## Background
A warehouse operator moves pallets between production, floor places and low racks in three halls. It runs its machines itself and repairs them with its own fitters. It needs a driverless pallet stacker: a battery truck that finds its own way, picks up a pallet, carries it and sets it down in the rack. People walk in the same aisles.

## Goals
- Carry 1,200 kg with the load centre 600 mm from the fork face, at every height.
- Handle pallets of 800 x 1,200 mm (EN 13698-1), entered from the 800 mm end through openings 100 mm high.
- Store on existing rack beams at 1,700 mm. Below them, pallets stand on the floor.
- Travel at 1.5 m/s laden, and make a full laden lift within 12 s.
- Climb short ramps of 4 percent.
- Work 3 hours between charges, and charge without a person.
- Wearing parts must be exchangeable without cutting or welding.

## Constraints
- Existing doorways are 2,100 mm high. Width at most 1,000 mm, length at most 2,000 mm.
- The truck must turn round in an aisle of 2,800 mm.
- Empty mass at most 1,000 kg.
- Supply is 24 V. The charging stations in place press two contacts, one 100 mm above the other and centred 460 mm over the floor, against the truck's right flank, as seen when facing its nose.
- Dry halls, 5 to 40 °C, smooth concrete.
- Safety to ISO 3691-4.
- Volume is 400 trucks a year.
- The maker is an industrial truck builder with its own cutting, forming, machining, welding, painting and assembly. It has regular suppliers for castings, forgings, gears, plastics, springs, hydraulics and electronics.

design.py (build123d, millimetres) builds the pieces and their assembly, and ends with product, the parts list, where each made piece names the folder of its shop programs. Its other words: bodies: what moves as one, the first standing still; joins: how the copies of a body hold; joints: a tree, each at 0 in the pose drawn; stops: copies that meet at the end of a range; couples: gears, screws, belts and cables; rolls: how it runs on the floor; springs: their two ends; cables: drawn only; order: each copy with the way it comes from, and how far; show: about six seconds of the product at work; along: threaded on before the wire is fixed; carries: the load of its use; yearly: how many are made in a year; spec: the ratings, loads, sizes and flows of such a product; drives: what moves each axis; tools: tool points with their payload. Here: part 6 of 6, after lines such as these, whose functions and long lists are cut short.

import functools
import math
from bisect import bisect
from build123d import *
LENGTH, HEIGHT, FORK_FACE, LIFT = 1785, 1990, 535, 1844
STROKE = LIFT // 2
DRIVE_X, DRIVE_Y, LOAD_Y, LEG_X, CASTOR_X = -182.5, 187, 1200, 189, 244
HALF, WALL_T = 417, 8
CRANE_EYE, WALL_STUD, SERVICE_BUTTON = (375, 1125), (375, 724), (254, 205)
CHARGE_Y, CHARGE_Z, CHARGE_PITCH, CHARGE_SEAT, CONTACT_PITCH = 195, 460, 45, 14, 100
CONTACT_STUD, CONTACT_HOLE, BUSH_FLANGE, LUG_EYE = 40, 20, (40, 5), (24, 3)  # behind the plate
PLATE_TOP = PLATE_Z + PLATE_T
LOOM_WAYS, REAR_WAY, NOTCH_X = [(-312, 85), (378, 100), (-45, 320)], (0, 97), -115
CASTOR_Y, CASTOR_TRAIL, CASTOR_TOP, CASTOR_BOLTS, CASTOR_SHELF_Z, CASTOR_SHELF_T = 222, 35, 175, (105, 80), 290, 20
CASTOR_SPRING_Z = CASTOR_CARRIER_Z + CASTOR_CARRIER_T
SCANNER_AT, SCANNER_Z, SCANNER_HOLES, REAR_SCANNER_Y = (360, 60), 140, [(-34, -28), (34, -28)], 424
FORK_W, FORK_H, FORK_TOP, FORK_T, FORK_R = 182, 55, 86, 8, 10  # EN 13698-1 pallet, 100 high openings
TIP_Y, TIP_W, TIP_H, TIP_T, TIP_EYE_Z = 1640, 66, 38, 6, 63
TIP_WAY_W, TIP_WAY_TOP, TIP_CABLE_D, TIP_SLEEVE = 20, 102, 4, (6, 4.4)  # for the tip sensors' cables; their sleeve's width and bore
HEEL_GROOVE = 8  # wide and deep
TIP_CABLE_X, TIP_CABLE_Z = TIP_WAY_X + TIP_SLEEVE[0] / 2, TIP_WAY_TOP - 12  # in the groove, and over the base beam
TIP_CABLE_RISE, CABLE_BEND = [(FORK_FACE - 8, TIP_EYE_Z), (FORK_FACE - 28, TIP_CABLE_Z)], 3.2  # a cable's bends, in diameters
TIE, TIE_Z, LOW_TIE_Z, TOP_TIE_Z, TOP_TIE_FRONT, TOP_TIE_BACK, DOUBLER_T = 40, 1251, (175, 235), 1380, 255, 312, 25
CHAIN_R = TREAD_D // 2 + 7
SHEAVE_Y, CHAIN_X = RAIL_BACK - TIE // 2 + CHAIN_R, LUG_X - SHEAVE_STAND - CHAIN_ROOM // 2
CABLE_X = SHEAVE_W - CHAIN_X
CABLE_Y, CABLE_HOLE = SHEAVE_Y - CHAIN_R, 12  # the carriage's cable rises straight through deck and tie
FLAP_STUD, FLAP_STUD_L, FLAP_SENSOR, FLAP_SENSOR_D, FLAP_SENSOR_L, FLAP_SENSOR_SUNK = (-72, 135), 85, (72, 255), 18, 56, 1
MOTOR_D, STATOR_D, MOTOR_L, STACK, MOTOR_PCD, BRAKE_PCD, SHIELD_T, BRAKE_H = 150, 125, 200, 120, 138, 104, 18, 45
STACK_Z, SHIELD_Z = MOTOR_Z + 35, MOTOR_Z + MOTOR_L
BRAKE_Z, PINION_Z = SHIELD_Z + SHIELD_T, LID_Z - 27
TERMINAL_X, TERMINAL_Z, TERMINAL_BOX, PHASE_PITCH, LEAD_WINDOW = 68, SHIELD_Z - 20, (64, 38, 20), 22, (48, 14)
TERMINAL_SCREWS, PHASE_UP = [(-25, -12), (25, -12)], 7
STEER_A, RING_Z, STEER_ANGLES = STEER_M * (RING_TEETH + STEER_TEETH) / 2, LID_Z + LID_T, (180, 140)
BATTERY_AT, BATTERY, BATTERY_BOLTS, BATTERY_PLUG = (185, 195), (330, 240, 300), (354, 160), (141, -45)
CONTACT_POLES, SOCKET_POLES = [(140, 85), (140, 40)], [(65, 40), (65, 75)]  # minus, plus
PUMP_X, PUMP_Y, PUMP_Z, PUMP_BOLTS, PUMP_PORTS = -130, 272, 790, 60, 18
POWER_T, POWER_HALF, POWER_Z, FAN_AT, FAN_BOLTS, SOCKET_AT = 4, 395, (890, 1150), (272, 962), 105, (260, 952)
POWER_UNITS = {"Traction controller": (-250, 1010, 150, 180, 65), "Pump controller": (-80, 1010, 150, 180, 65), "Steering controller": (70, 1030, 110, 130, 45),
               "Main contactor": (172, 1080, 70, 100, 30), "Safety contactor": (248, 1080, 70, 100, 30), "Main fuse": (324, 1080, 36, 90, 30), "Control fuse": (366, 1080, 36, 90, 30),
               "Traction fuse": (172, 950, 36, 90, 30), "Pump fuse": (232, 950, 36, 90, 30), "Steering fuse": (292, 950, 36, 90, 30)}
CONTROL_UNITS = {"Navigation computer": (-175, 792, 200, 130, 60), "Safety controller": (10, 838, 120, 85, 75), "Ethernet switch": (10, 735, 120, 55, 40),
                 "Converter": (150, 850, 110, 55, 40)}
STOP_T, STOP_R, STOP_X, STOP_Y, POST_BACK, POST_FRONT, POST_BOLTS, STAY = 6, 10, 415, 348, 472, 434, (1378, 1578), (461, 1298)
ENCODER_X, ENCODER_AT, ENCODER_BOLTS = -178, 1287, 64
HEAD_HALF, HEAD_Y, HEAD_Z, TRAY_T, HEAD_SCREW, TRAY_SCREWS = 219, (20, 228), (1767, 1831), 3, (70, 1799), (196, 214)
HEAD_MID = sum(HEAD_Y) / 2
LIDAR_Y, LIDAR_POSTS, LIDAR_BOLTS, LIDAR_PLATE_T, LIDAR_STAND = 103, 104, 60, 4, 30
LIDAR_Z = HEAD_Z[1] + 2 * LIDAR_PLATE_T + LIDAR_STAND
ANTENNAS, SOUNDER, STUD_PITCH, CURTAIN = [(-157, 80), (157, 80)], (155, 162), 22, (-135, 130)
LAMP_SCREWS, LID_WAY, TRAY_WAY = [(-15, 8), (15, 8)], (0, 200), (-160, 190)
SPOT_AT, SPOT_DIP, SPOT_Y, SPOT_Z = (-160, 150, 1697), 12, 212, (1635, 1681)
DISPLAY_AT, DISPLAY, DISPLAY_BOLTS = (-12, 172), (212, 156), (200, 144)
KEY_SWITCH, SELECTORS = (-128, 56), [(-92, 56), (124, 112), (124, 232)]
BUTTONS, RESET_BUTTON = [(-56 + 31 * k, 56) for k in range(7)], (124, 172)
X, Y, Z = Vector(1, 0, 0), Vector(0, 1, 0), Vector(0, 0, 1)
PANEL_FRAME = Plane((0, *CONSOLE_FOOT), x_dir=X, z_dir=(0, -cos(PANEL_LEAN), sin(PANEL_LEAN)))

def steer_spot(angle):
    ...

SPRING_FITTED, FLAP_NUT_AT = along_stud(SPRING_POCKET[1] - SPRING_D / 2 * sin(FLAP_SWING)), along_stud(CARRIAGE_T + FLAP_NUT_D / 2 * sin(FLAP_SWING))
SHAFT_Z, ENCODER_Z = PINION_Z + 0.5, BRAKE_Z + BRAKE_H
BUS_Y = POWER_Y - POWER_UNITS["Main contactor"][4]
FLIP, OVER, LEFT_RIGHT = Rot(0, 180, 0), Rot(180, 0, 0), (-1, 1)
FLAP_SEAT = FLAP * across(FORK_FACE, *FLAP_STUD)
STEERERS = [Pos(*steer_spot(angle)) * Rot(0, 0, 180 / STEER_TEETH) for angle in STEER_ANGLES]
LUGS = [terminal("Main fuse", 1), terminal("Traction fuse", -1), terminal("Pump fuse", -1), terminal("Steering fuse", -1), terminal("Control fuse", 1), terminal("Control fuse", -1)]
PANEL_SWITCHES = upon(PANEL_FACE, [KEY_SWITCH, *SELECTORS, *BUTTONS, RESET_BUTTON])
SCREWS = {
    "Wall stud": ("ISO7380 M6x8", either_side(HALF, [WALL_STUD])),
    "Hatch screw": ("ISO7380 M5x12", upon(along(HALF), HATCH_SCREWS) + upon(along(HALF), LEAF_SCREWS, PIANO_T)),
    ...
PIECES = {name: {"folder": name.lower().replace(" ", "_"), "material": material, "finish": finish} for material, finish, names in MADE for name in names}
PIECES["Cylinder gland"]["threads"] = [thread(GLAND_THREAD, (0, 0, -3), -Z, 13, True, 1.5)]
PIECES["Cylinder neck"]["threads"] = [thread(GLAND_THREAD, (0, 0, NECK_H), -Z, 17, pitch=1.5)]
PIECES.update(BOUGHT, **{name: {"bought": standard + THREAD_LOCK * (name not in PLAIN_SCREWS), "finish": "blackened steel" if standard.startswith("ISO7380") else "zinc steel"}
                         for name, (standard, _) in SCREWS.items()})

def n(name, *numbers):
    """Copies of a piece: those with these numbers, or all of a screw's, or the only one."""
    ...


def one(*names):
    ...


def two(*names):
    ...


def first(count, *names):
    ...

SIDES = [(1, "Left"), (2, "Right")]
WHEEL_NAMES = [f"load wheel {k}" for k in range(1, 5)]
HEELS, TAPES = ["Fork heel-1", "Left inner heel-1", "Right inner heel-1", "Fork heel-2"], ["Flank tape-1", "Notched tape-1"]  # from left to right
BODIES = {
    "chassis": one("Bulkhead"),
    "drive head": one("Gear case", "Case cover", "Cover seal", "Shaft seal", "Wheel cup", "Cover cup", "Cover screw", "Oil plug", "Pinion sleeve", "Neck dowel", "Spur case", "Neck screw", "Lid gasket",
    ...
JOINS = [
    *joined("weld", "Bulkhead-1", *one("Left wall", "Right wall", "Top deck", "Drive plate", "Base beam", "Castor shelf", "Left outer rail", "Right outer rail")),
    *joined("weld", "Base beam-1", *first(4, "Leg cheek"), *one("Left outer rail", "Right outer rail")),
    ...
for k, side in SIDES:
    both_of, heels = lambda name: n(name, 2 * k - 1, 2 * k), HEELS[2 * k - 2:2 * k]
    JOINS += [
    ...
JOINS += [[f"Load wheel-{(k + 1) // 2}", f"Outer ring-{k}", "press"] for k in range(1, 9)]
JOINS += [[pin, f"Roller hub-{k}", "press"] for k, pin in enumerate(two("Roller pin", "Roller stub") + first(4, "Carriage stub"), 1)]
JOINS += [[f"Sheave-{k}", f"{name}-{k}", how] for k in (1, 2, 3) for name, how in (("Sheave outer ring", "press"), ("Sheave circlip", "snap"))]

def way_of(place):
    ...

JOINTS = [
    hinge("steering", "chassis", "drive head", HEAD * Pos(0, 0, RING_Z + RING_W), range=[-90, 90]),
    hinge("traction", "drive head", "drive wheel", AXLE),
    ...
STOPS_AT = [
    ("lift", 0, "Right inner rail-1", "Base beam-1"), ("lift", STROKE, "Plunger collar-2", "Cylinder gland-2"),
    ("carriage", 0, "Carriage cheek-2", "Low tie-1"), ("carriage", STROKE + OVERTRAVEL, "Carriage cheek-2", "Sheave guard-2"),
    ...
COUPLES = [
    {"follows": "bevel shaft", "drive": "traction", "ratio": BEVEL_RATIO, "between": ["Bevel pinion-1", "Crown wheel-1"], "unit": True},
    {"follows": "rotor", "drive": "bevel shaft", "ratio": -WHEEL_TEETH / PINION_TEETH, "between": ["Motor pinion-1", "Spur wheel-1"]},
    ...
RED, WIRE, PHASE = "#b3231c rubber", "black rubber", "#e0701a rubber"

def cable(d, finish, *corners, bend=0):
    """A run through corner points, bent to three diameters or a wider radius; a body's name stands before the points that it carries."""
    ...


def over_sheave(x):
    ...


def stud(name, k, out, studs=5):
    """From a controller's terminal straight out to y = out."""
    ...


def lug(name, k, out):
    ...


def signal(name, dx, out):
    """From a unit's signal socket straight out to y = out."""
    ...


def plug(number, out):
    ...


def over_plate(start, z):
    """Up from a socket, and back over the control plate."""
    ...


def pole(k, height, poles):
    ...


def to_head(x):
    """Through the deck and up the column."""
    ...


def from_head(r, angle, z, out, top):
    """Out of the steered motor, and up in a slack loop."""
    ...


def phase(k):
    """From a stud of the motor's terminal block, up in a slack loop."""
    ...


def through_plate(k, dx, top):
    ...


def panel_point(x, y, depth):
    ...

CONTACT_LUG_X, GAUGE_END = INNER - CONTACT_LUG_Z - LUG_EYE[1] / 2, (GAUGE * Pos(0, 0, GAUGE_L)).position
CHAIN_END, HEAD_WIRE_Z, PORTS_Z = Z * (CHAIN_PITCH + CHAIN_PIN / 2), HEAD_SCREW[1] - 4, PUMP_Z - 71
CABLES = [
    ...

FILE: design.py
    *[cable(10, PHASE, *stud("Pump controller", k, 240 - 11 * k), (-170, 240 - 11 * k, 898), (PUMP_X - 195, PUMP_Y - 22 * (k - 1), 898), (PUMP_X - 195, PUMP_Y - 22 * (k - 1), PUMP_Z + 74)) for k in range(3)],
    *[cable(10, PHASE, *phase(k - 1), (x, 186, 690), (x, 186, 780), *stud("Traction controller", k, 186)[::-1]) for k, x in enumerate((-222, -210, -198))],
    *[cable(5, PHASE, "drive head", *((DRIVE_X + x, DRIVE_Y + 16 * k, z) for x, z in ((42, STACK_Z + STACK + 22), (52, TERMINAL_Z + PHASE_UP), (TERMINAL_X, TERMINAL_Z + PHASE_UP)))) for k in (-1, 0, 1)],
    cable(6, WIRE, *from_head(60, 180, BRAKE_Z + 30, 85, 615), (-184, 172, 680), (-184, 180, 905), *over_plate(signal("Safety controller", -22, 48), 905)[::-1]),
    cable(5, WIRE, *from_head(19, 270, ENCODER_Z + 14, 45, 625), (-160, 172, 680), (-160, 190, 912), *over_plate(signal("Safety controller", -28, 36), 912)[::-1]),
    cable(5, WIRE, *from_head(19, 90, ENCODER_Z + 14, 45, 625), (-174, 186, 680), (-174, 186, 1000), *signal("Traction controller", 28, 210)[::-1]),
    cable(9, PHASE, (-352, 133, PLATE_TOP + 195), (-352, 100, PLATE_TOP + 195), (-352, 100, 700), (-352, 170, 800), (-352, 170, 985), *stud("Steering controller", 1, 170, 3)[::-1]),
    cable(5, WIRE, (-334, 133, PLATE_TOP + 195), (-334, 110, PLATE_TOP + 195), (-334, 110, 700), (-334, 180, 800), (-334, 180, 1060), *signal("Steering controller", -15, 190)[::-1]),
    cable(5, WIRE, (PUMP_X + 19, PUMP_Y - 83, PUMP_Z), (-80, PUMP_Y - 83, PUMP_Z), (-80, PUMP_Y - 83, 900), (-66, 170, 1000), *signal("Pump controller", 14, 200)[::-1]),
    cable(11, RED, *((CONTACT_LUG_X, y, z) for y, z in ((CHARGE_Y, CHARGE_Z + (CONTACT_PITCH + LUG_EYE[0]) / 2), (CHARGE_Y, 590), (235, 660), (235, 735))), *pole(1, 735, CONTACT_POLES)[::-1]),
    cable(11, WIRE, *((CONTACT_LUG_X, y, CHARGE_Z - CONTACT_PITCH / 2) for y in (CHARGE_Y + LUG_EYE[0] / 2, 280)), (CONTACT_LUG_X, 280, 735), *pole(-1, 735, CONTACT_POLES)[::-1]),
    *[cable(9, finish, (POWER_HALF - POWER_T - 45, SOCKET_AT[0] + 14 + 3 * k, SOCKET_AT[1] + 8 * k), (318 - 5 * k, SOCKET_AT[0] + 14 + 3 * k, SOCKET_AT[1] + 8 * k), (312, 252 + 16 * k, 830), *pole(k, 760, SOCKET_POLES)[::-1])
      for k, finish in ((1, RED), (-1, WIRE))],
    cable(5, WIRE, *((x, SOCKET_AT[0] - 12, SOCKET_AT[1]) for x in (POWER_HALF - POWER_T - 45, 328)), (328, 240, 860), (215, 240, 740), (215, 240, PLATE_TOP + BATTERY[2])),
    cable(5, WIRE, *over_plate(signal("Safety controller", 22, 56), 905), (203, 175, 905), (203, 228, 740), (203, 228, PLATE_TOP + BATTERY[2])),
    cable(5, WIRE, GAUGE_END, GAUGE_END - Z * 25, (-105, 170, GAUGE_END.Z - 25), (-105, 170, 905), *over_plate(signal("Safety controller", -19, 56), 905)[::-1]),

    cable(5, RED, *lug("Main fuse", -1, 285), *lug("Control fuse", -1, 285)[::-1]),
    cable(5, RED, *lug("Control fuse", 1, 260), (345, 215, 1020), (150, 165, 1000), (-90, 135, 970), *(panel_point(KEY_SWITCH[0] + 4, KEY_SWITCH[1], depth) for depth in (70, 38))),
    cable(5, RED, *over_plate(signal("Converter", 20, 80), 912)[:3], (-100, 115, 935), *(panel_point(KEY_SWITCH[0] - 4, KEY_SWITCH[1], depth) for depth in (70, 38))),
    cable(5, WIRE, *over_plate(signal("Converter", 10, 80), 906), (20, 218, 922), *stud("Pump controller", 4, 225)[::-1]),
    cable(6, WIRE, *signal("Converter", -15, 75), *plug(1, 75)[::-1]),
    cable(6, WIRE, *plug(2, 55), (90, 50, 680), (-140, 50, 680), *signal("Navigation computer", 35, 50)[::-1]),
    cable(6, WIRE, *plug(2, 70), *signal("Ethernet switch", 24, 70)[::-1]),
    cable(7, WIRE, *plug(3, 40), (100, 40, 800), *signal("Safety controller", 26, 40)[::-1]),
    *[cable(5, WIRE, *over_plate(plug(number, 90), 920), *((POWER_UNITS[name][0], y, POWER_UNITS[name][1]) for y in (230, BUS_Y - 50))) for number, name in ((4, "Main contactor"), (11, "Safety contactor"))],
    cable(5, WIRE, *over_plate(plug(12, 80), 927), (170, 215, 1060), *signal("Traction controller", 15, 215)[::-1]),
    cable(4, WIRE, *over_plate(plug(5, 70), 927), (-378, 190, 1005), (-378, FAN_AT[0] - 60, 1005)),
    cable(5, WIRE, *signal("Navigation computer", 20, 60), (-80, 50, 745), *signal("Ethernet switch", -24, 70)[::-1]),
    cable(5, WIRE, *signal("Safety controller", -26, 45), *signal("Ethernet switch", -12, 45)[::-1]),
    cable(5, WIRE, *over_plate(signal("Navigation computer", -10, 60), 912), (-185, 165, 1000), *signal("Traction controller", 0, 220)[::-1]),
    cable(5, WIRE, *signal("Traction controller", -20, 250), *signal("Pump controller", -20, 250)[::-1]),
    cable(5, WIRE, *signal("Pump controller", 28, 250), *signal("Steering controller", 0, 250)[::-1]),
    cable(5, WIRE, *over_plate(signal("Navigation computer", 45, 60), 905), (190, 172, 880), (190, 240, 730), (190, 240, PLATE_TOP + BATTERY[2])),

    *[cable(6, WIRE, *((k * (SCANNER_AT[0] - back), SCANNER_AT[1] + back, z) for back, z in ((31, SCANNER_Z - 22), (52, SCANNER_Z - 22), (52, 200))), *through_plate(side, 0, z), (k * 60, 40, z), (10 + 18 * k, 40, 760),
            *signal("Safety controller", 18 * k, 40)[::-1]) for side, k, z in ((0, -1, 630), (1, 1, 692))],
    cable(5, WIRE, (HALF - 38, *SERVICE_BUTTON), (358, *SERVICE_BUTTON), (358, SERVICE_BUTTON[0], 290), (384, 100, 290), *through_plate(1, 6, 700), (70, 32, 700), (22, 32, 760), *signal("Safety controller", 12, 32)[::-1]),
    cable(6, WIRE, *over_plate(signal("Safety controller", -10, 44), 912), (-20, 180, 700), *through_plate(2, 0, 620)[::-1], (0, 320, REAR_WAY[1]), (0, REAR_SCANNER_Y - 44, REAR_WAY[1])),
    cable(5, WIRE, *over_plate(signal("Safety controller", -16, 48), 919), (-320, 195, 900), (-320, 195, 690), (*steer_spot(STEER_ANGLES[1]), 640), (*steer_spot(STEER_ANGLES[1]), PLATE_TOP + 70)),
    *[cable(5, WIRE, *over_plate(plug(6 + side, 60), 934), (k * 290, 230, 1080), (k * 290, 290, 1168), (k * 290, 346, 1168), (k * 290, 346, 1216), (k * 358, STOP_Y, 1216), (k * 358, STOP_Y, TIE_Z),
            (k * (STOP_X - 38), STOP_Y, TIE_Z)) for side, k in enumerate(LEFT_RIGHT)],
    cable(5, WIRE, *over_plate(signal("Safety controller", -4, 44), 926), (NOTCH_X, 200, 1120), (NOTCH_X, 290, 1168), (NOTCH_X, 346, 1168), (NOTCH_X, 346, 1223), (NOTCH_X, 296, 1223),
          (ENCODER_X + 22, 296, 1228)),
    cable(7, WIRE, *over_plate(signal("Safety controller", 3, 40), 934), (CABLE_X, 200, 1120), (CABLE_X, 285, 1165), (CABLE_X, CABLE_Y, 1165), (CABLE_X, CABLE_Y, TIE_Z + TIE),
          *over_sheave(CABLE_X), "carriage", (CABLE_X, SHEAVE_Y + CHAIN_R, 380), (CABLE_X, 455, 200), (30, 455, 200), (FLAP_SENSOR[0], 430, 200),
          (FLAP_SENSOR[0], 430, FLAP_SENSOR[1]), (FLAP_SENSOR[0], FORK_FACE - FLAP_SENSOR_SUNK - FLAP_SENSOR_L - 10, FLAP_SENSOR[1])),
    *[cable(TIP_CABLE_D, WIRE, "carriage", (k * LEG_X, LENGTH - 55, TIP_EYE_Z), (k * LEG_X, TIP_Y + 30, TIP_EYE_Z), (k * TIP_CABLE_X, TIP_Y - 60, TIP_EYE_Z),
            *((k * TIP_CABLE_X, y, z) for y, z in TIP_CABLE_RISE), (k * TIP_CABLE_X, 460, TIP_CABLE_Z), (k * TIP_CABLE_X, 455, 200), (k * 30, 455, 200))
      for k in LEFT_RIGHT],

    cable(6, WIRE, *over_plate(signal("Ethernet switch", 0, 30), 941), *to_head(0), (*LID_WAY, HEAD_Z[1] + 18), (0, HEAD_Y[1] - 22, LIDAR_Z + 16), (0, LIDAR_Y + 82, LIDAR_Z + 16)),
    *[cable(5, WIRE, *over_plate(signal("Navigation computer", -35 + 5 * k, 55), 919), *to_head(12 * k), (12 * k, ANTENNAS[0][1], HEAD_WIRE_Z), (*ANTENNAS[side], HEAD_WIRE_Z), (*ANTENNAS[side], HEAD_Z[1]))
      for side, k in enumerate(LEFT_RIGHT)],
    *[cable(5, WIRE, *over_plate(plug(8, 50), 941), *to_head(24 * k), (24 * k, HEAD_MID - 14, HEAD_WIRE_Z), (k * 180, HEAD_MID - 14, HEAD_WIRE_Z), (k * 195, HEAD_MID, sum(HEAD_Z) / 2), (k * HEAD_HALF, HEAD_MID, sum(HEAD_Z) / 2))
      for k in LEFT_RIGHT],
    cable(5, WIRE, *over_plate(plug(9, 50), 948), *to_head(36), (36, SOUNDER[1], HEAD_WIRE_Z), (*SOUNDER, HEAD_WIRE_Z), (*SOUNDER, HEAD_Z[1])),
    cable(5, WIRE, *over_plate(signal("Safety controller", 8, 36), 948), *to_head(-36), (-36, CURTAIN[1], HEAD_WIRE_Z), (*CURTAIN, HEAD_WIRE_Z), (*CURTAIN, HEAD_Z[0])),
    cable(5, WIRE, *over_plate(plug(10, 50), 955), *to_head(-46), (*TRAY_WAY, HEAD_WIRE_Z), (*TRAY_WAY, SPOT_AT[2] + 60), (SPOT_AT[0], SPOT_AT[1] + 12, SPOT_AT[2] + 37)),
    cable(6, WIRE, *over_plate(signal("Ethernet switch", 12, 30), 930)[:3], (20, 130, 960), panel_point(*DISPLAY_AT, 75), panel_point(*DISPLAY_AT, 36)),
    *[cable(3, WIRE, panel_point(x, y, 38), panel_point(x, y, 54), panel_point(x * 0.5, y * 0.3 + 100, 54), panel_point(x * 0.5, y * 0.3 + 100, 36)) for x, y in BUTTONS],
    *[cable(3, WIRE, *signal("Safety controller", 16 + 4 * k, 50), (26 + 4 * k, 50, 895), (26 + 4 * k, 85, 935), panel_point(x, y, 66), panel_point(x, y, 38)) for k, (x, y) in enumerate((*SELECTORS, RESET_BUTTON))],
]


# ================================================================ Order of assembly

def put(copies, way=Z, travel=60, *then):
    """One step; then: further straight moves on the way out."""
    moves = {"path": [[round(v, 3) for v in move] for move in (Vector(way) * travel, *then)]} if then else {"from": [round(v, 6) for v in way], "travel": travel}
    return [{"put": [copies] if isinstance(copies, str) else copies, **moves}]


def in_turn(copies, way=Z, travel=60):
    return [step for copy in copies for step in put(copy, way, travel)]


def from_sides(name, travel=60, way=X):
    return put(f"{name}-1", -way, travel) + put(f"{name}-2", way, travel)


def drive_in(name, *numbers):
    """The screws of one name, a step for each direction."""
    standard, places = SCREWS[name]
    ways = {}
    for k in numbers or range(1, len(places) + 1):
        ways.setdefault(tuple(round(v, 6) + 0 for v in way_of(places[k - 1])), []).append(f"{name}-{k}")
    return [step for way, copies in ways.items() for step in put(copies, way, int(standard.split("x")[1]) + 2)]


def built(name, steps, way=Z, travel=100, *then):
    """A group built aside, and then put in."""
    return [{"group": name, "steps": steps}, *put(f"@{name}", way, travel, *then)]


def bearing(k):
    return [f"Inner ring-{k}", f"Outer ring-{k}"]


def roller(k):
    return [f"Roller hub-{k}", f"Roller-{k}"]


def chassis_steps():
    steps = put("Bulkhead-1") + in_turn(one("Base beam", "Left outer rail", "Right outer rail"), Y) + put("Top deck-1", -Y)
    steps += in_turn(one("Mast tie", "Drive plate"), -Y) + built("castor shelf", put("Castor shelf-1") + put("Castor guide-1", -Z, 50), -Y)
    steps += from_sides("Cylinder bracket") + put(n("Cylinder steady", 1, 3), -X) + put(n("Cylinder steady", 2, 4), X)
    steps += put("Left wall-1", -X) + put("Right wall-1", X) + put(two("Tip stop"), -Z) + put(first(4, "Leg cheek"), Y)
    return steps + put(two("Leg spine", "Leg nose"))


def charging_steps():
    hatch = put(one("Wall leaf", "Hatch leaf")) + put("Socket hatch-1", -X, 20)
    steps = built("hatch strip", put("Hatch strip-1") + put("Hatch magnet-1", X, 10), -X, 30) + drive_in("Hatch screw", 1, 2, 3, 4) + built("hatch", hatch, X, 30) + drive_in("Hatch screw", 5, 6)
    steps += put("Notched tape-1", X) + put("Right flank-1", X) + put(one("Charging plate") + two("Charging contact") + first(3, "Charger sleeve"), X) + drive_in("Charger screw")
    return steps + [step for name in ("Contact bush", "Contact washer", "Contact nut", "Contact lug", "Lug nut") for step in put(two(name), -X, 45)]


def bogie_steps(k):
    plate = lambda p, way: put(f"Bogie plate-{p}") + put(f"Bogie bush-{p}", way, 10)
    steps = plate(2 * k - 1, -X) + put(n("Load axle", 2 * k - 1, 2 * k), X, 20) + put(n("Axle pin", 4 * k - 3, 4 * k - 1), Z, 45)
    for w in (2 * k - 1, 2 * k):
        wheel = put(f"Load wheel-{w}") + put(bearing(2 * w - 1), -X, 20) + put(bearing(2 * w), X, 20)
        steps += put(f"Axle spacer-{2 * w - 1}", X, 90) + built(f"load wheel {w}", wheel, X, 90) + put(f"Axle spacer-{2 * w}", X, 20)
    steps += built(f"bogie plate {k}", plate(2 * k, X), X, 20) + put(n("Axle pin", 4 * k - 2, 4 * k), Z, 45)
    return built(f"bogie {k}", steps, -Z) + put(f"Bogie pin-{2 * k - 1}", -X, 40) + put(f"Bogie pin-{2 * k}", X, 40) + drive_in("Bogie screw", 2 * k - 1, 2 * k)


def castor_steps():
    steps = put("Castor bush-1", -Z, 30) + put("Castor bush-2", Z, 22, -Y * 300)
    steps += built("castor slide", put("Castor carrier-1") + put("Castor post-1", Z, 20) + put("Castor spring-1", Z, 160), -Z, 340) + put("Castor stop-1", -Y, 260) + put("Castor stop screw-1", Z, 70, -Y * 300)
    return steps + in_turn(n("Castor shim", 2, 1), -Z, 200) + put(one("Castor plate", "Castor fork", "Castor wheel"), -Z, 200) + drive_in("Castor screw")


def motor_steps():
    """Both bearings go onto the shaft by their inner rings. The flange is warmed to 80 C for the lower one, and the shield slides over the upper one: no fit is pressed through the balls."""
    shaft = put("Rotor shaft-1") + put("Rotor-1", Z, 250) + put(bearing(9), -Z, 55) + put(bearing(10), Z, 85) + put("Pinion key-1", X, 10)
    steps = put("Motor flange-1") + built("stator", put("Motor housing-1") + put("Stator-1", Z, 200) + put("Stator pin-1", -X, 20), Z, 20) + drive_in("Flange screw") + built("rotor", shaft, Z, 260)
    steps += built("end shield", put("End shield-1") + put("Wave washer-1", -Z, 20), Z, 90) + drive_in("Shield screw") + put("Brake key-1", X, 10, Z * 70)
    steps += put(one("Brake", "Brake disc"), Z, 70) + drive_in("Brake screw")
    steps += put("Encoder hub-1", Z, 20) + drive_in("Hub screw") + put("Motor encoder-1", Z, 20) + drive_in("Encoder screw")
    return steps + put("Rotor seal-1", -Z, 40) + put("Motor pinion-1", -Z, 30) + put("Pinion washer-1", -Z, 10) + drive_in("Pinion screw")


def drive_steps():
    steps = put("Gear case-1") + put("Shaft seal-1", X, 120) + put("Wheel shaft-1", -X, 125)
    steps += put(one("Wheel cone", "Wheel cup"), X, 110) + put("Crown shim-1", X, 90) + put("Crown key-1", -Z, 10, X * 90) + put("Crown wheel-1", X, 90)
    taper = lambda k: [f"Pinion cone-{k}", f"Pinion cup-{k}"]
    pinion = put("Bevel pinion-1") + put(taper(1), Z, 90) + put("Pinion spacer-1", Z, 75) + put("Pinion sleeve-1", Z, 90) + put(taper(2), Z, 50) + put("Spur key-1", X, 10)
    steps += put("Bearing shim-2", Z, 55) + built("bevel shaft", pinion, Z, 90) + put("Bearing shim-3", Z, 35)
    cover = put("Case cover-1") + put("Bearing shim-1", -X, 20) + put("Cover cup-1", -X, 20) + put("Cover seal-1", -X, 20)
    steps += put("Cover cone-1", X, 25) + put("End washer-1", X, 10) + drive_in("End screw", 1)
    steps += built("case cover", cover, X, 30) + drive_in("Cover screw") + put("Plug washer-1", X, 10) + drive_in("Oil plug", 1)
    steps += put("Neck dowel-1", Z, 20) + put("Spur case-1") + put("Plug washer-2", -Y, 10) + drive_in("Oil plug", 2) + put(first(4, "Neck washer")) + drive_in("Neck screw")
    steps += put("Spur wheel-1") + put("End washer-2", Z, 20) + drive_in("End screw", 2) + put(two("Lid dowel"), Z, 20) + put("Lid gasket-1", Z, 20)
    steps += built("motor", motor_steps(), Z, 50) + drive_in("Lid screw") + put("Breather-1", Z, 10) + put("Steering gear-1", Z, 300) + put(one("Slewing inner ring", "Slewing outer ring"), Z, 280) + drive_in("Ring screw")
    steps += put(one("Drive rim", "Drive tyre"), -X, 100) + drive_in("Wheel screw")
    steps = built("drive unit", steps, -Z, 580) + put(one("Slewing screw"), Z, 260, -Y * 400)
    steps += put("Terminal block-1", X, 60, -Y * 300) + put(one("Block screw"), X, 60, -Y * 300)
    for k, unit in enumerate((one("Steering motor", "Steering shaft"), one("Angle sensor", "Sensor shaft")), 1):
        steps += built(f"steerer {k}", put(unit) + put(f"Steering key-{k}", Plane(STEERERS[k - 1]).x_dir, 10), Z, 340, -Y * 400)
        steps += put(f"Steering pinion-{k}", -Z, 25) + put(f"End washer-{k + 2}", -Z, 10) + drive_in("End screw", k + 2)
    return steps + put(one("Steering screw"), Z, 290, -Y * 400)


def supply_steps():
    steps = put(one("Battery", "Battery plug"), -Y, 360) + drive_in("Battery screw")
    steps += built("power unit", put(one("Valve block", "Pump motor", "Oil tank", "Gear pump", "Lowering valve")) + put("Pressure sensor-1", -Z, 20), -Y, 300) + drive_in("Pump screw")
    return steps + put(first(4, "Pillar"), -Y, 300) + drive_in("Pillar screw")


def electric_steps():
    plate = put("Control plate-1") + put(first(4, "Standoff"), Y, 15) + put(one(*CONTROL_UNITS), -Y) + drive_in("Control screw") + put("Interface board-1", -Y) + drive_in("Board screw")
    tray = put("Power plate-1") + put("Fan-1", X) + drive_in("Fan screw") + put("Charging socket-1", -X) + drive_in("Socket screw")
    steps = built("power plate", tray, -Y, 300) + put(one(*POWER_UNITS), -Y, 250) + drive_in("Power screw")
    steps += put(one("Bus bar") + two("Link bar") + first(len(LUGS), "Cable lug"), -Y) + drive_in("Terminal screw")
    return steps + built("control plate", plate, -Y, 150) + drive_in("Plate screw")


def anchor_steps(k):
    steps = put(two("Chain anchor", "Carriage anchor")[k - 1]) + put(f"Lock nut-{k}", -Z, 70) + put(f"Chain link-{k}", Z, 20) + put(f"Anchor pin-{k}", X if k % 2 else -X, 30) + put(f"Split pin-{k}", -Y if k % 2 == 0 else Y, 12)
    return built(f"anchor {k}", steps, Z, 70) + put(f"Anchor nut-{k}", -Z, 16 if k < 3 else 30)


def carriage_steps():
    steps = put("Carriage plate-1")
    for k, _ in SIDES:
        steps += built(f"cheek {k}", put(f"Carriage cheek-{k}") + put(n("Carriage stub", k, 2 + k), (3 - 2 * k) * X, 40), -Y, 60)
    steps += put(two("Chain lug"), -Y) + put(HEELS + two("Flap lug"), Y) + put(two("Fork deck"), Y, 300) + put(first(4, "Heel flange"), Z, 10, Y * 1300)
    steps += put(two("Tip plate"), Y) + put(two("Tip skirt"), -Z) + put(two("Tip sensor"), Y) + put("Flap sensor-1", -Y) + put(two("Sensor nut") + one("Flap sensor nut"), -Y, 52)
    for k, way in ((1, -X), (2, X)):
        steps += put(f"Cable sleeve-{k}", way, HEEL_GROOVE + 2, -Z * 100)
        steps += put(n("Roller shim", 4 + k, 6 + k), way, 30) + put(roller(4 + k), way, 30) + put(roller(6 + k), way, 30) + anchor_steps(2 + k)
    back = way_of(FLAP_SEAT)
    steps += built("flap", put("Pallet flap-1") + put(two("Flap knuckle"), back) + put("Flap stud-1", back, 10) + put("Flap spring-1", back, 90), -back, 90)
    steps += put("Flap pin-1", -X, 22, -Y * 200) + put("Flap pin-2", X, 22, -Y * 200) + put("Flap nut-1", back, 20)
    return steps + put("Load grid-1") + drive_in("Grid screw")


def sheave_steps(k, way):
    return built(f"sheave {k}", put(f"Sheave-{k}") + put([f"Sheave inner ring-{k}", f"Sheave outer ring-{k}"], way, 30) + put(f"Sheave circlip-{k}", way, 10), way, 60)


def mast_steps():
    tie = put("Top tie-1") + put("Tie doubler-1", -Z) + built("lug 1", put("Sheave lug-1") + put("Twin sheave pin-1", -X, 70), Y) + built("lug 2", put("Sheave lug-2") + put("Sheave pin-1", X, 45), Y)
    mast = put("Left inner rail-1") + put("Low tie-1", X) + put("Right inner rail-1", X) + built("top tie", tie, -Y) + from_sides("Roller stub", 40)
    mast += put("Roller shim-3", -X, 30) + put(roller(3), -X, 30) + put("Roller shim-4", X, 30) + put(roller(4), X, 30) + built("carriage", carriage_steps(), Z, 1400)
    steps = anchor_steps(1) + anchor_steps(2) + put(["Scanner-3", "Scanner window-3"]) + drive_in("Rear scanner screw") + built("inner mast", mast, Z, 1400)
    steps += put(roller(1), Z, 140) + put(roller(2), Z, 140) + put(two("Roller shim"), Z, 140) + from_sides("Roller pin", 42)
    for k, way in ((1, X), (2, -X)):
        steps += put(f"Roller washer-{k}", way, 26, Z * 140) + put(f"Roller screw-{k}", way, 130)
    steps += sheave_steps(1, X) + put("Sheave spacer-1", X, 30) + sheave_steps(3, X) + put("End washer-6", X, 10) + drive_in("End screw", 6)
    steps += sheave_steps(2, -X) + put("End washer-5", -X, 10) + drive_in("End screw", 5) + put(two("Sheave guard")) + drive_in("Sheave guard screw")
    for k, _ in SIDES:
        gland = put(f"Cylinder gland-{k}") + put(f"Gland seal-{k}", -Z, 10) + put(f"Rod seal-{k}", Z, 25) + put(f"Wiper-{k}", Z, 10)  # the seal goes in folded
        ram = put(f"Cylinder barrel-{k}") + put(f"Cylinder foot-{k}", -Z, 15) + put(f"Cylinder neck-{k}", Z, 15)
        ram += built(f"plunger {k}", put(f"Plunger-{k}") + put(f"Plunger collar-{k}", -Z) + drive_in("Collar screw", k), Z, 1000) + built(f"gland {k}", gland, Z, 100)
        steps += built(f"cylinder {k}", ram, Y, 37, X * (2 * k - 3) * 120) + put(f"Foot screw-{k}", -Z, 32, X * (2 * k - 3) * 120)
    steps += drive_in("Plunger screw") + put(two("Bleed valve"), Y, 10) + put(two("Port seal"), -Y, 70, -Z * 80, -Y * 400)
    return steps + put(two("Burst valve"), -Y, 70, -Z * 80, -Y * 400) + put(two("Hose end"), -Y, 20, -Z * 80, -Y * 400)


def switch_steps(copies, nuts, way):
    return put(copies, way, 45) + put(n("Switch nut", *nuts), -way, 36)


def top_steps():
    lidar = put("Lidar plate-2") + put(one("Lidar base", "Lidar body", "Lidar window", "Lidar cap")) + drive_in("Lidar screw")
    lid = put("Head lid-1") + put("Lid grommet-1", Z, 10) + put(two("Antenna") + one("Sounder")) + drive_in("Antenna screw") + put("Lidar plate-1") + put(first(4, "Lidar post")) + drive_in("Lower post screw")
    lid += built("lidar", lidar) + drive_in("Upper post screw")
    tray = put("Head tray-1") + put(two("Clinch nut"), Y, 5) + put(n("Clinch nut", 3, 4), -Y, 5) + put("Tray grommet-1", Z, 10) + from_sides("Head end") + put(n("Lamp base", 1) + n("Lamp lens", 1), -X) + put(n("Lamp base", 2) + n("Lamp lens", 2), X) + drive_in("Lamp screw")
    tray += put("Curtain laser-1", -Z) + drive_in("Curtain screw") + drive_in("Blanking screw")
    column = put("Column back-1") + put(two("Column bar"), -Y) + built("head", tray) + drive_in("Tray screw") + put("Column front-1", -Y) + drive_in("Column cover screw")
    column += from_sides("Guard rail") + drive_in("Rail screw") + put("Spot bracket-1", -X) + drive_in("Spot bracket screw") + put(one("Spot lamp") + two("Spot lens"), -Y) + drive_in("Spot screw")
    steps = built("cross beam", put("Cross beam-1") + put(n("Clinch nut", 5, 6), Y, 5), -Y, 60) + drive_in("Beam screw") + put("Height encoder-1", -Y) + drive_in("Height screw")
    for (k, side), way in zip(SIDES, (-X, X)):
        steps += built(f"stop bracket {k}", put(f"{side} stop bracket-1") + switch_steps([f"Stop switch-{k}", f"Stop button-{k}"], [len(PANEL_SWITCHES) + k], way), way)
    steps += drive_in("Bracket screw") + put(two("Guard stay"), Y) + drive_in("Stay screw")
    steps += built("column", column, -Y, 150) + drive_in("Column screw") + drive_in("Column foot screw")
    steps += put("Mast guard-1", Z, 700) + put(two("Guard washer"), -Y, 10) + drive_in("Guard screw") + from_sides("Guard post") + drive_in("Post screw")
    return steps + built("head lid", lid) + drive_in("Head screw")

def cover_steps():
    out = PANEL_FRAME.z_dir
    panel = put("Control panel-1") + put(one("Display", "Display glass"), out) + drive_in("Display screw")
    panel += switch_steps(one("Key switch") + first(len(SELECTORS), "Selector") + first(len(BUTTONS), "Push button") + one("Reset button"), range(1, len(PANEL_SWITCHES) + 1), out)
    hood = put("Centre cover-1") + in_turn(one("Left shoulder", "Right shoulder", "Panel frame"), -out) + built("panel", panel, -out) + drive_in("Panel screw")
    steps = put("Flank tape-1", -X) + put("Left flank-1", -X) + drive_in("Wall stud") + switch_steps(one("Service button"), [len(PANEL_SWITCHES) + 3], X)
    for k, side in SIDES:
        corner = put(f"Scanner shelf-{k}") + put(f"Toe post-{k}", -Z) + put(n("Corner post", 2 * k - 1, 2 * k), Z, 130) + put(f"{side} corner guard-1", -Y)
        corner += put([f"Scanner-{k}", f"Scanner window-{k}"], (3 - 2 * k) * X + Y, 150) + drive_in("Scanner screw", 2 * k - 1, 2 * k)
        corner += built(f"toe guard {k}", put(f"Toe guard-{k}") + put(f"Scanner back-{k}"), -Z, 80) + drive_in("Toe screw", 2 + k)
        steps += built(f"corner {k}", corner, -Y, 240)
    steps += drive_in("Corner screw") + put(two("Hood buffer"), Z, 10) + built("hood", hood, -Y, 420) + put(two("Hood knob"), Z, 20)
    band = put("Front skirt-1") + put(two("Skirt boss"), -Y, 20) + put("Nose band-1", -Y) + drive_in("Skirt screw")
    return steps + built("band", band, -Y, 100) + drive_in("Band screw") + drive_in("Toe screw", 1, 2)


ORDER = chassis_steps() + bogie_steps(1) + bogie_steps(2) + castor_steps() + drive_steps() + charging_steps() + supply_steps() + mast_steps() + top_steps() + electric_steps() + cover_steps()


PAYLOAD_KG, LOAD_CENTRE = 1200, 600

product = {
    "name": "Driverless pallet stacker",
    "yearly": 400,
    "pieces": PIECES,
    "bodies": BODIES,
    "joins": JOINS,
    "joints": JOINTS,
    "stops": [{"joint": joint, "at": where, "between": pair} for joint, where, *pair in STOPS_AT],
    "couples": COUPLES,
    "rolls": {"along": [0, 1, 0], "driven_by": "traction",
              "wheels": [["traction", "Drive tyre-1"], ["castor wheel", "Castor wheel-1"], *([name, f"Load wheel-{k}"] for k, name in enumerate(WHEEL_NAMES, 1))]},
    "springs": [{"copy": "Flap spring-1", "from": ["carriage", list((FLAP_SEAT * Pos(0, 0, SPRING_FITTED)).position)], "to": ["flap", list(FLAP_SEAT.position)]},
                {"copy": "Castor spring-1", "from": ["castor slide", [CASTOR_X, CASTOR_Y, CASTOR_SPRING_Z]], "to": ["chassis", [CASTOR_X, CASTOR_Y, CASTOR_SHELF_Z]]}],
    "cables": CABLES,
    "order": ORDER,
    "drives": [
        {"joint": "traction", "by": ["Stator-1", "Rotor-1"], "rated": 80, "peak": 300, "speed": 1000, "brake": True},
        {"joint": "steering", "by": ["Steering motor-1", "Steering shaft-1"], "rated": 160, "peak": 400, "speed": 75},
        {"joint": "lift", "by": ["Cylinder barrel-2", "Plunger-2"], "rated": 28000, "peak": 34600, "speed": 95},
    ],
    "tools": [{"on": "Fork deck-2", "at": [0, FORK_FACE + LOAD_CENTRE, FORK_TOP], "payload_kg": PAYLOAD_KG}],
    "carries": [{"on": two("Fork deck"), "newtons": round(PAYLOAD_KG * 9.81)}],
    "show": [{"move": {"traction": -300}, "seconds": 1.5}, {"move": {"lift": STROKE}, "seconds": 2}, {"move": {"steering": 90}, "seconds": 0.7}, {"move": {"steering": 0}, "seconds": 0.7},
             {"move": {"lift": 0, "traction": 0}, "seconds": 2}],
    "spec": {"size": [887, LENGTH, HEIGHT], "grams": 850000, "volts": 24},
}
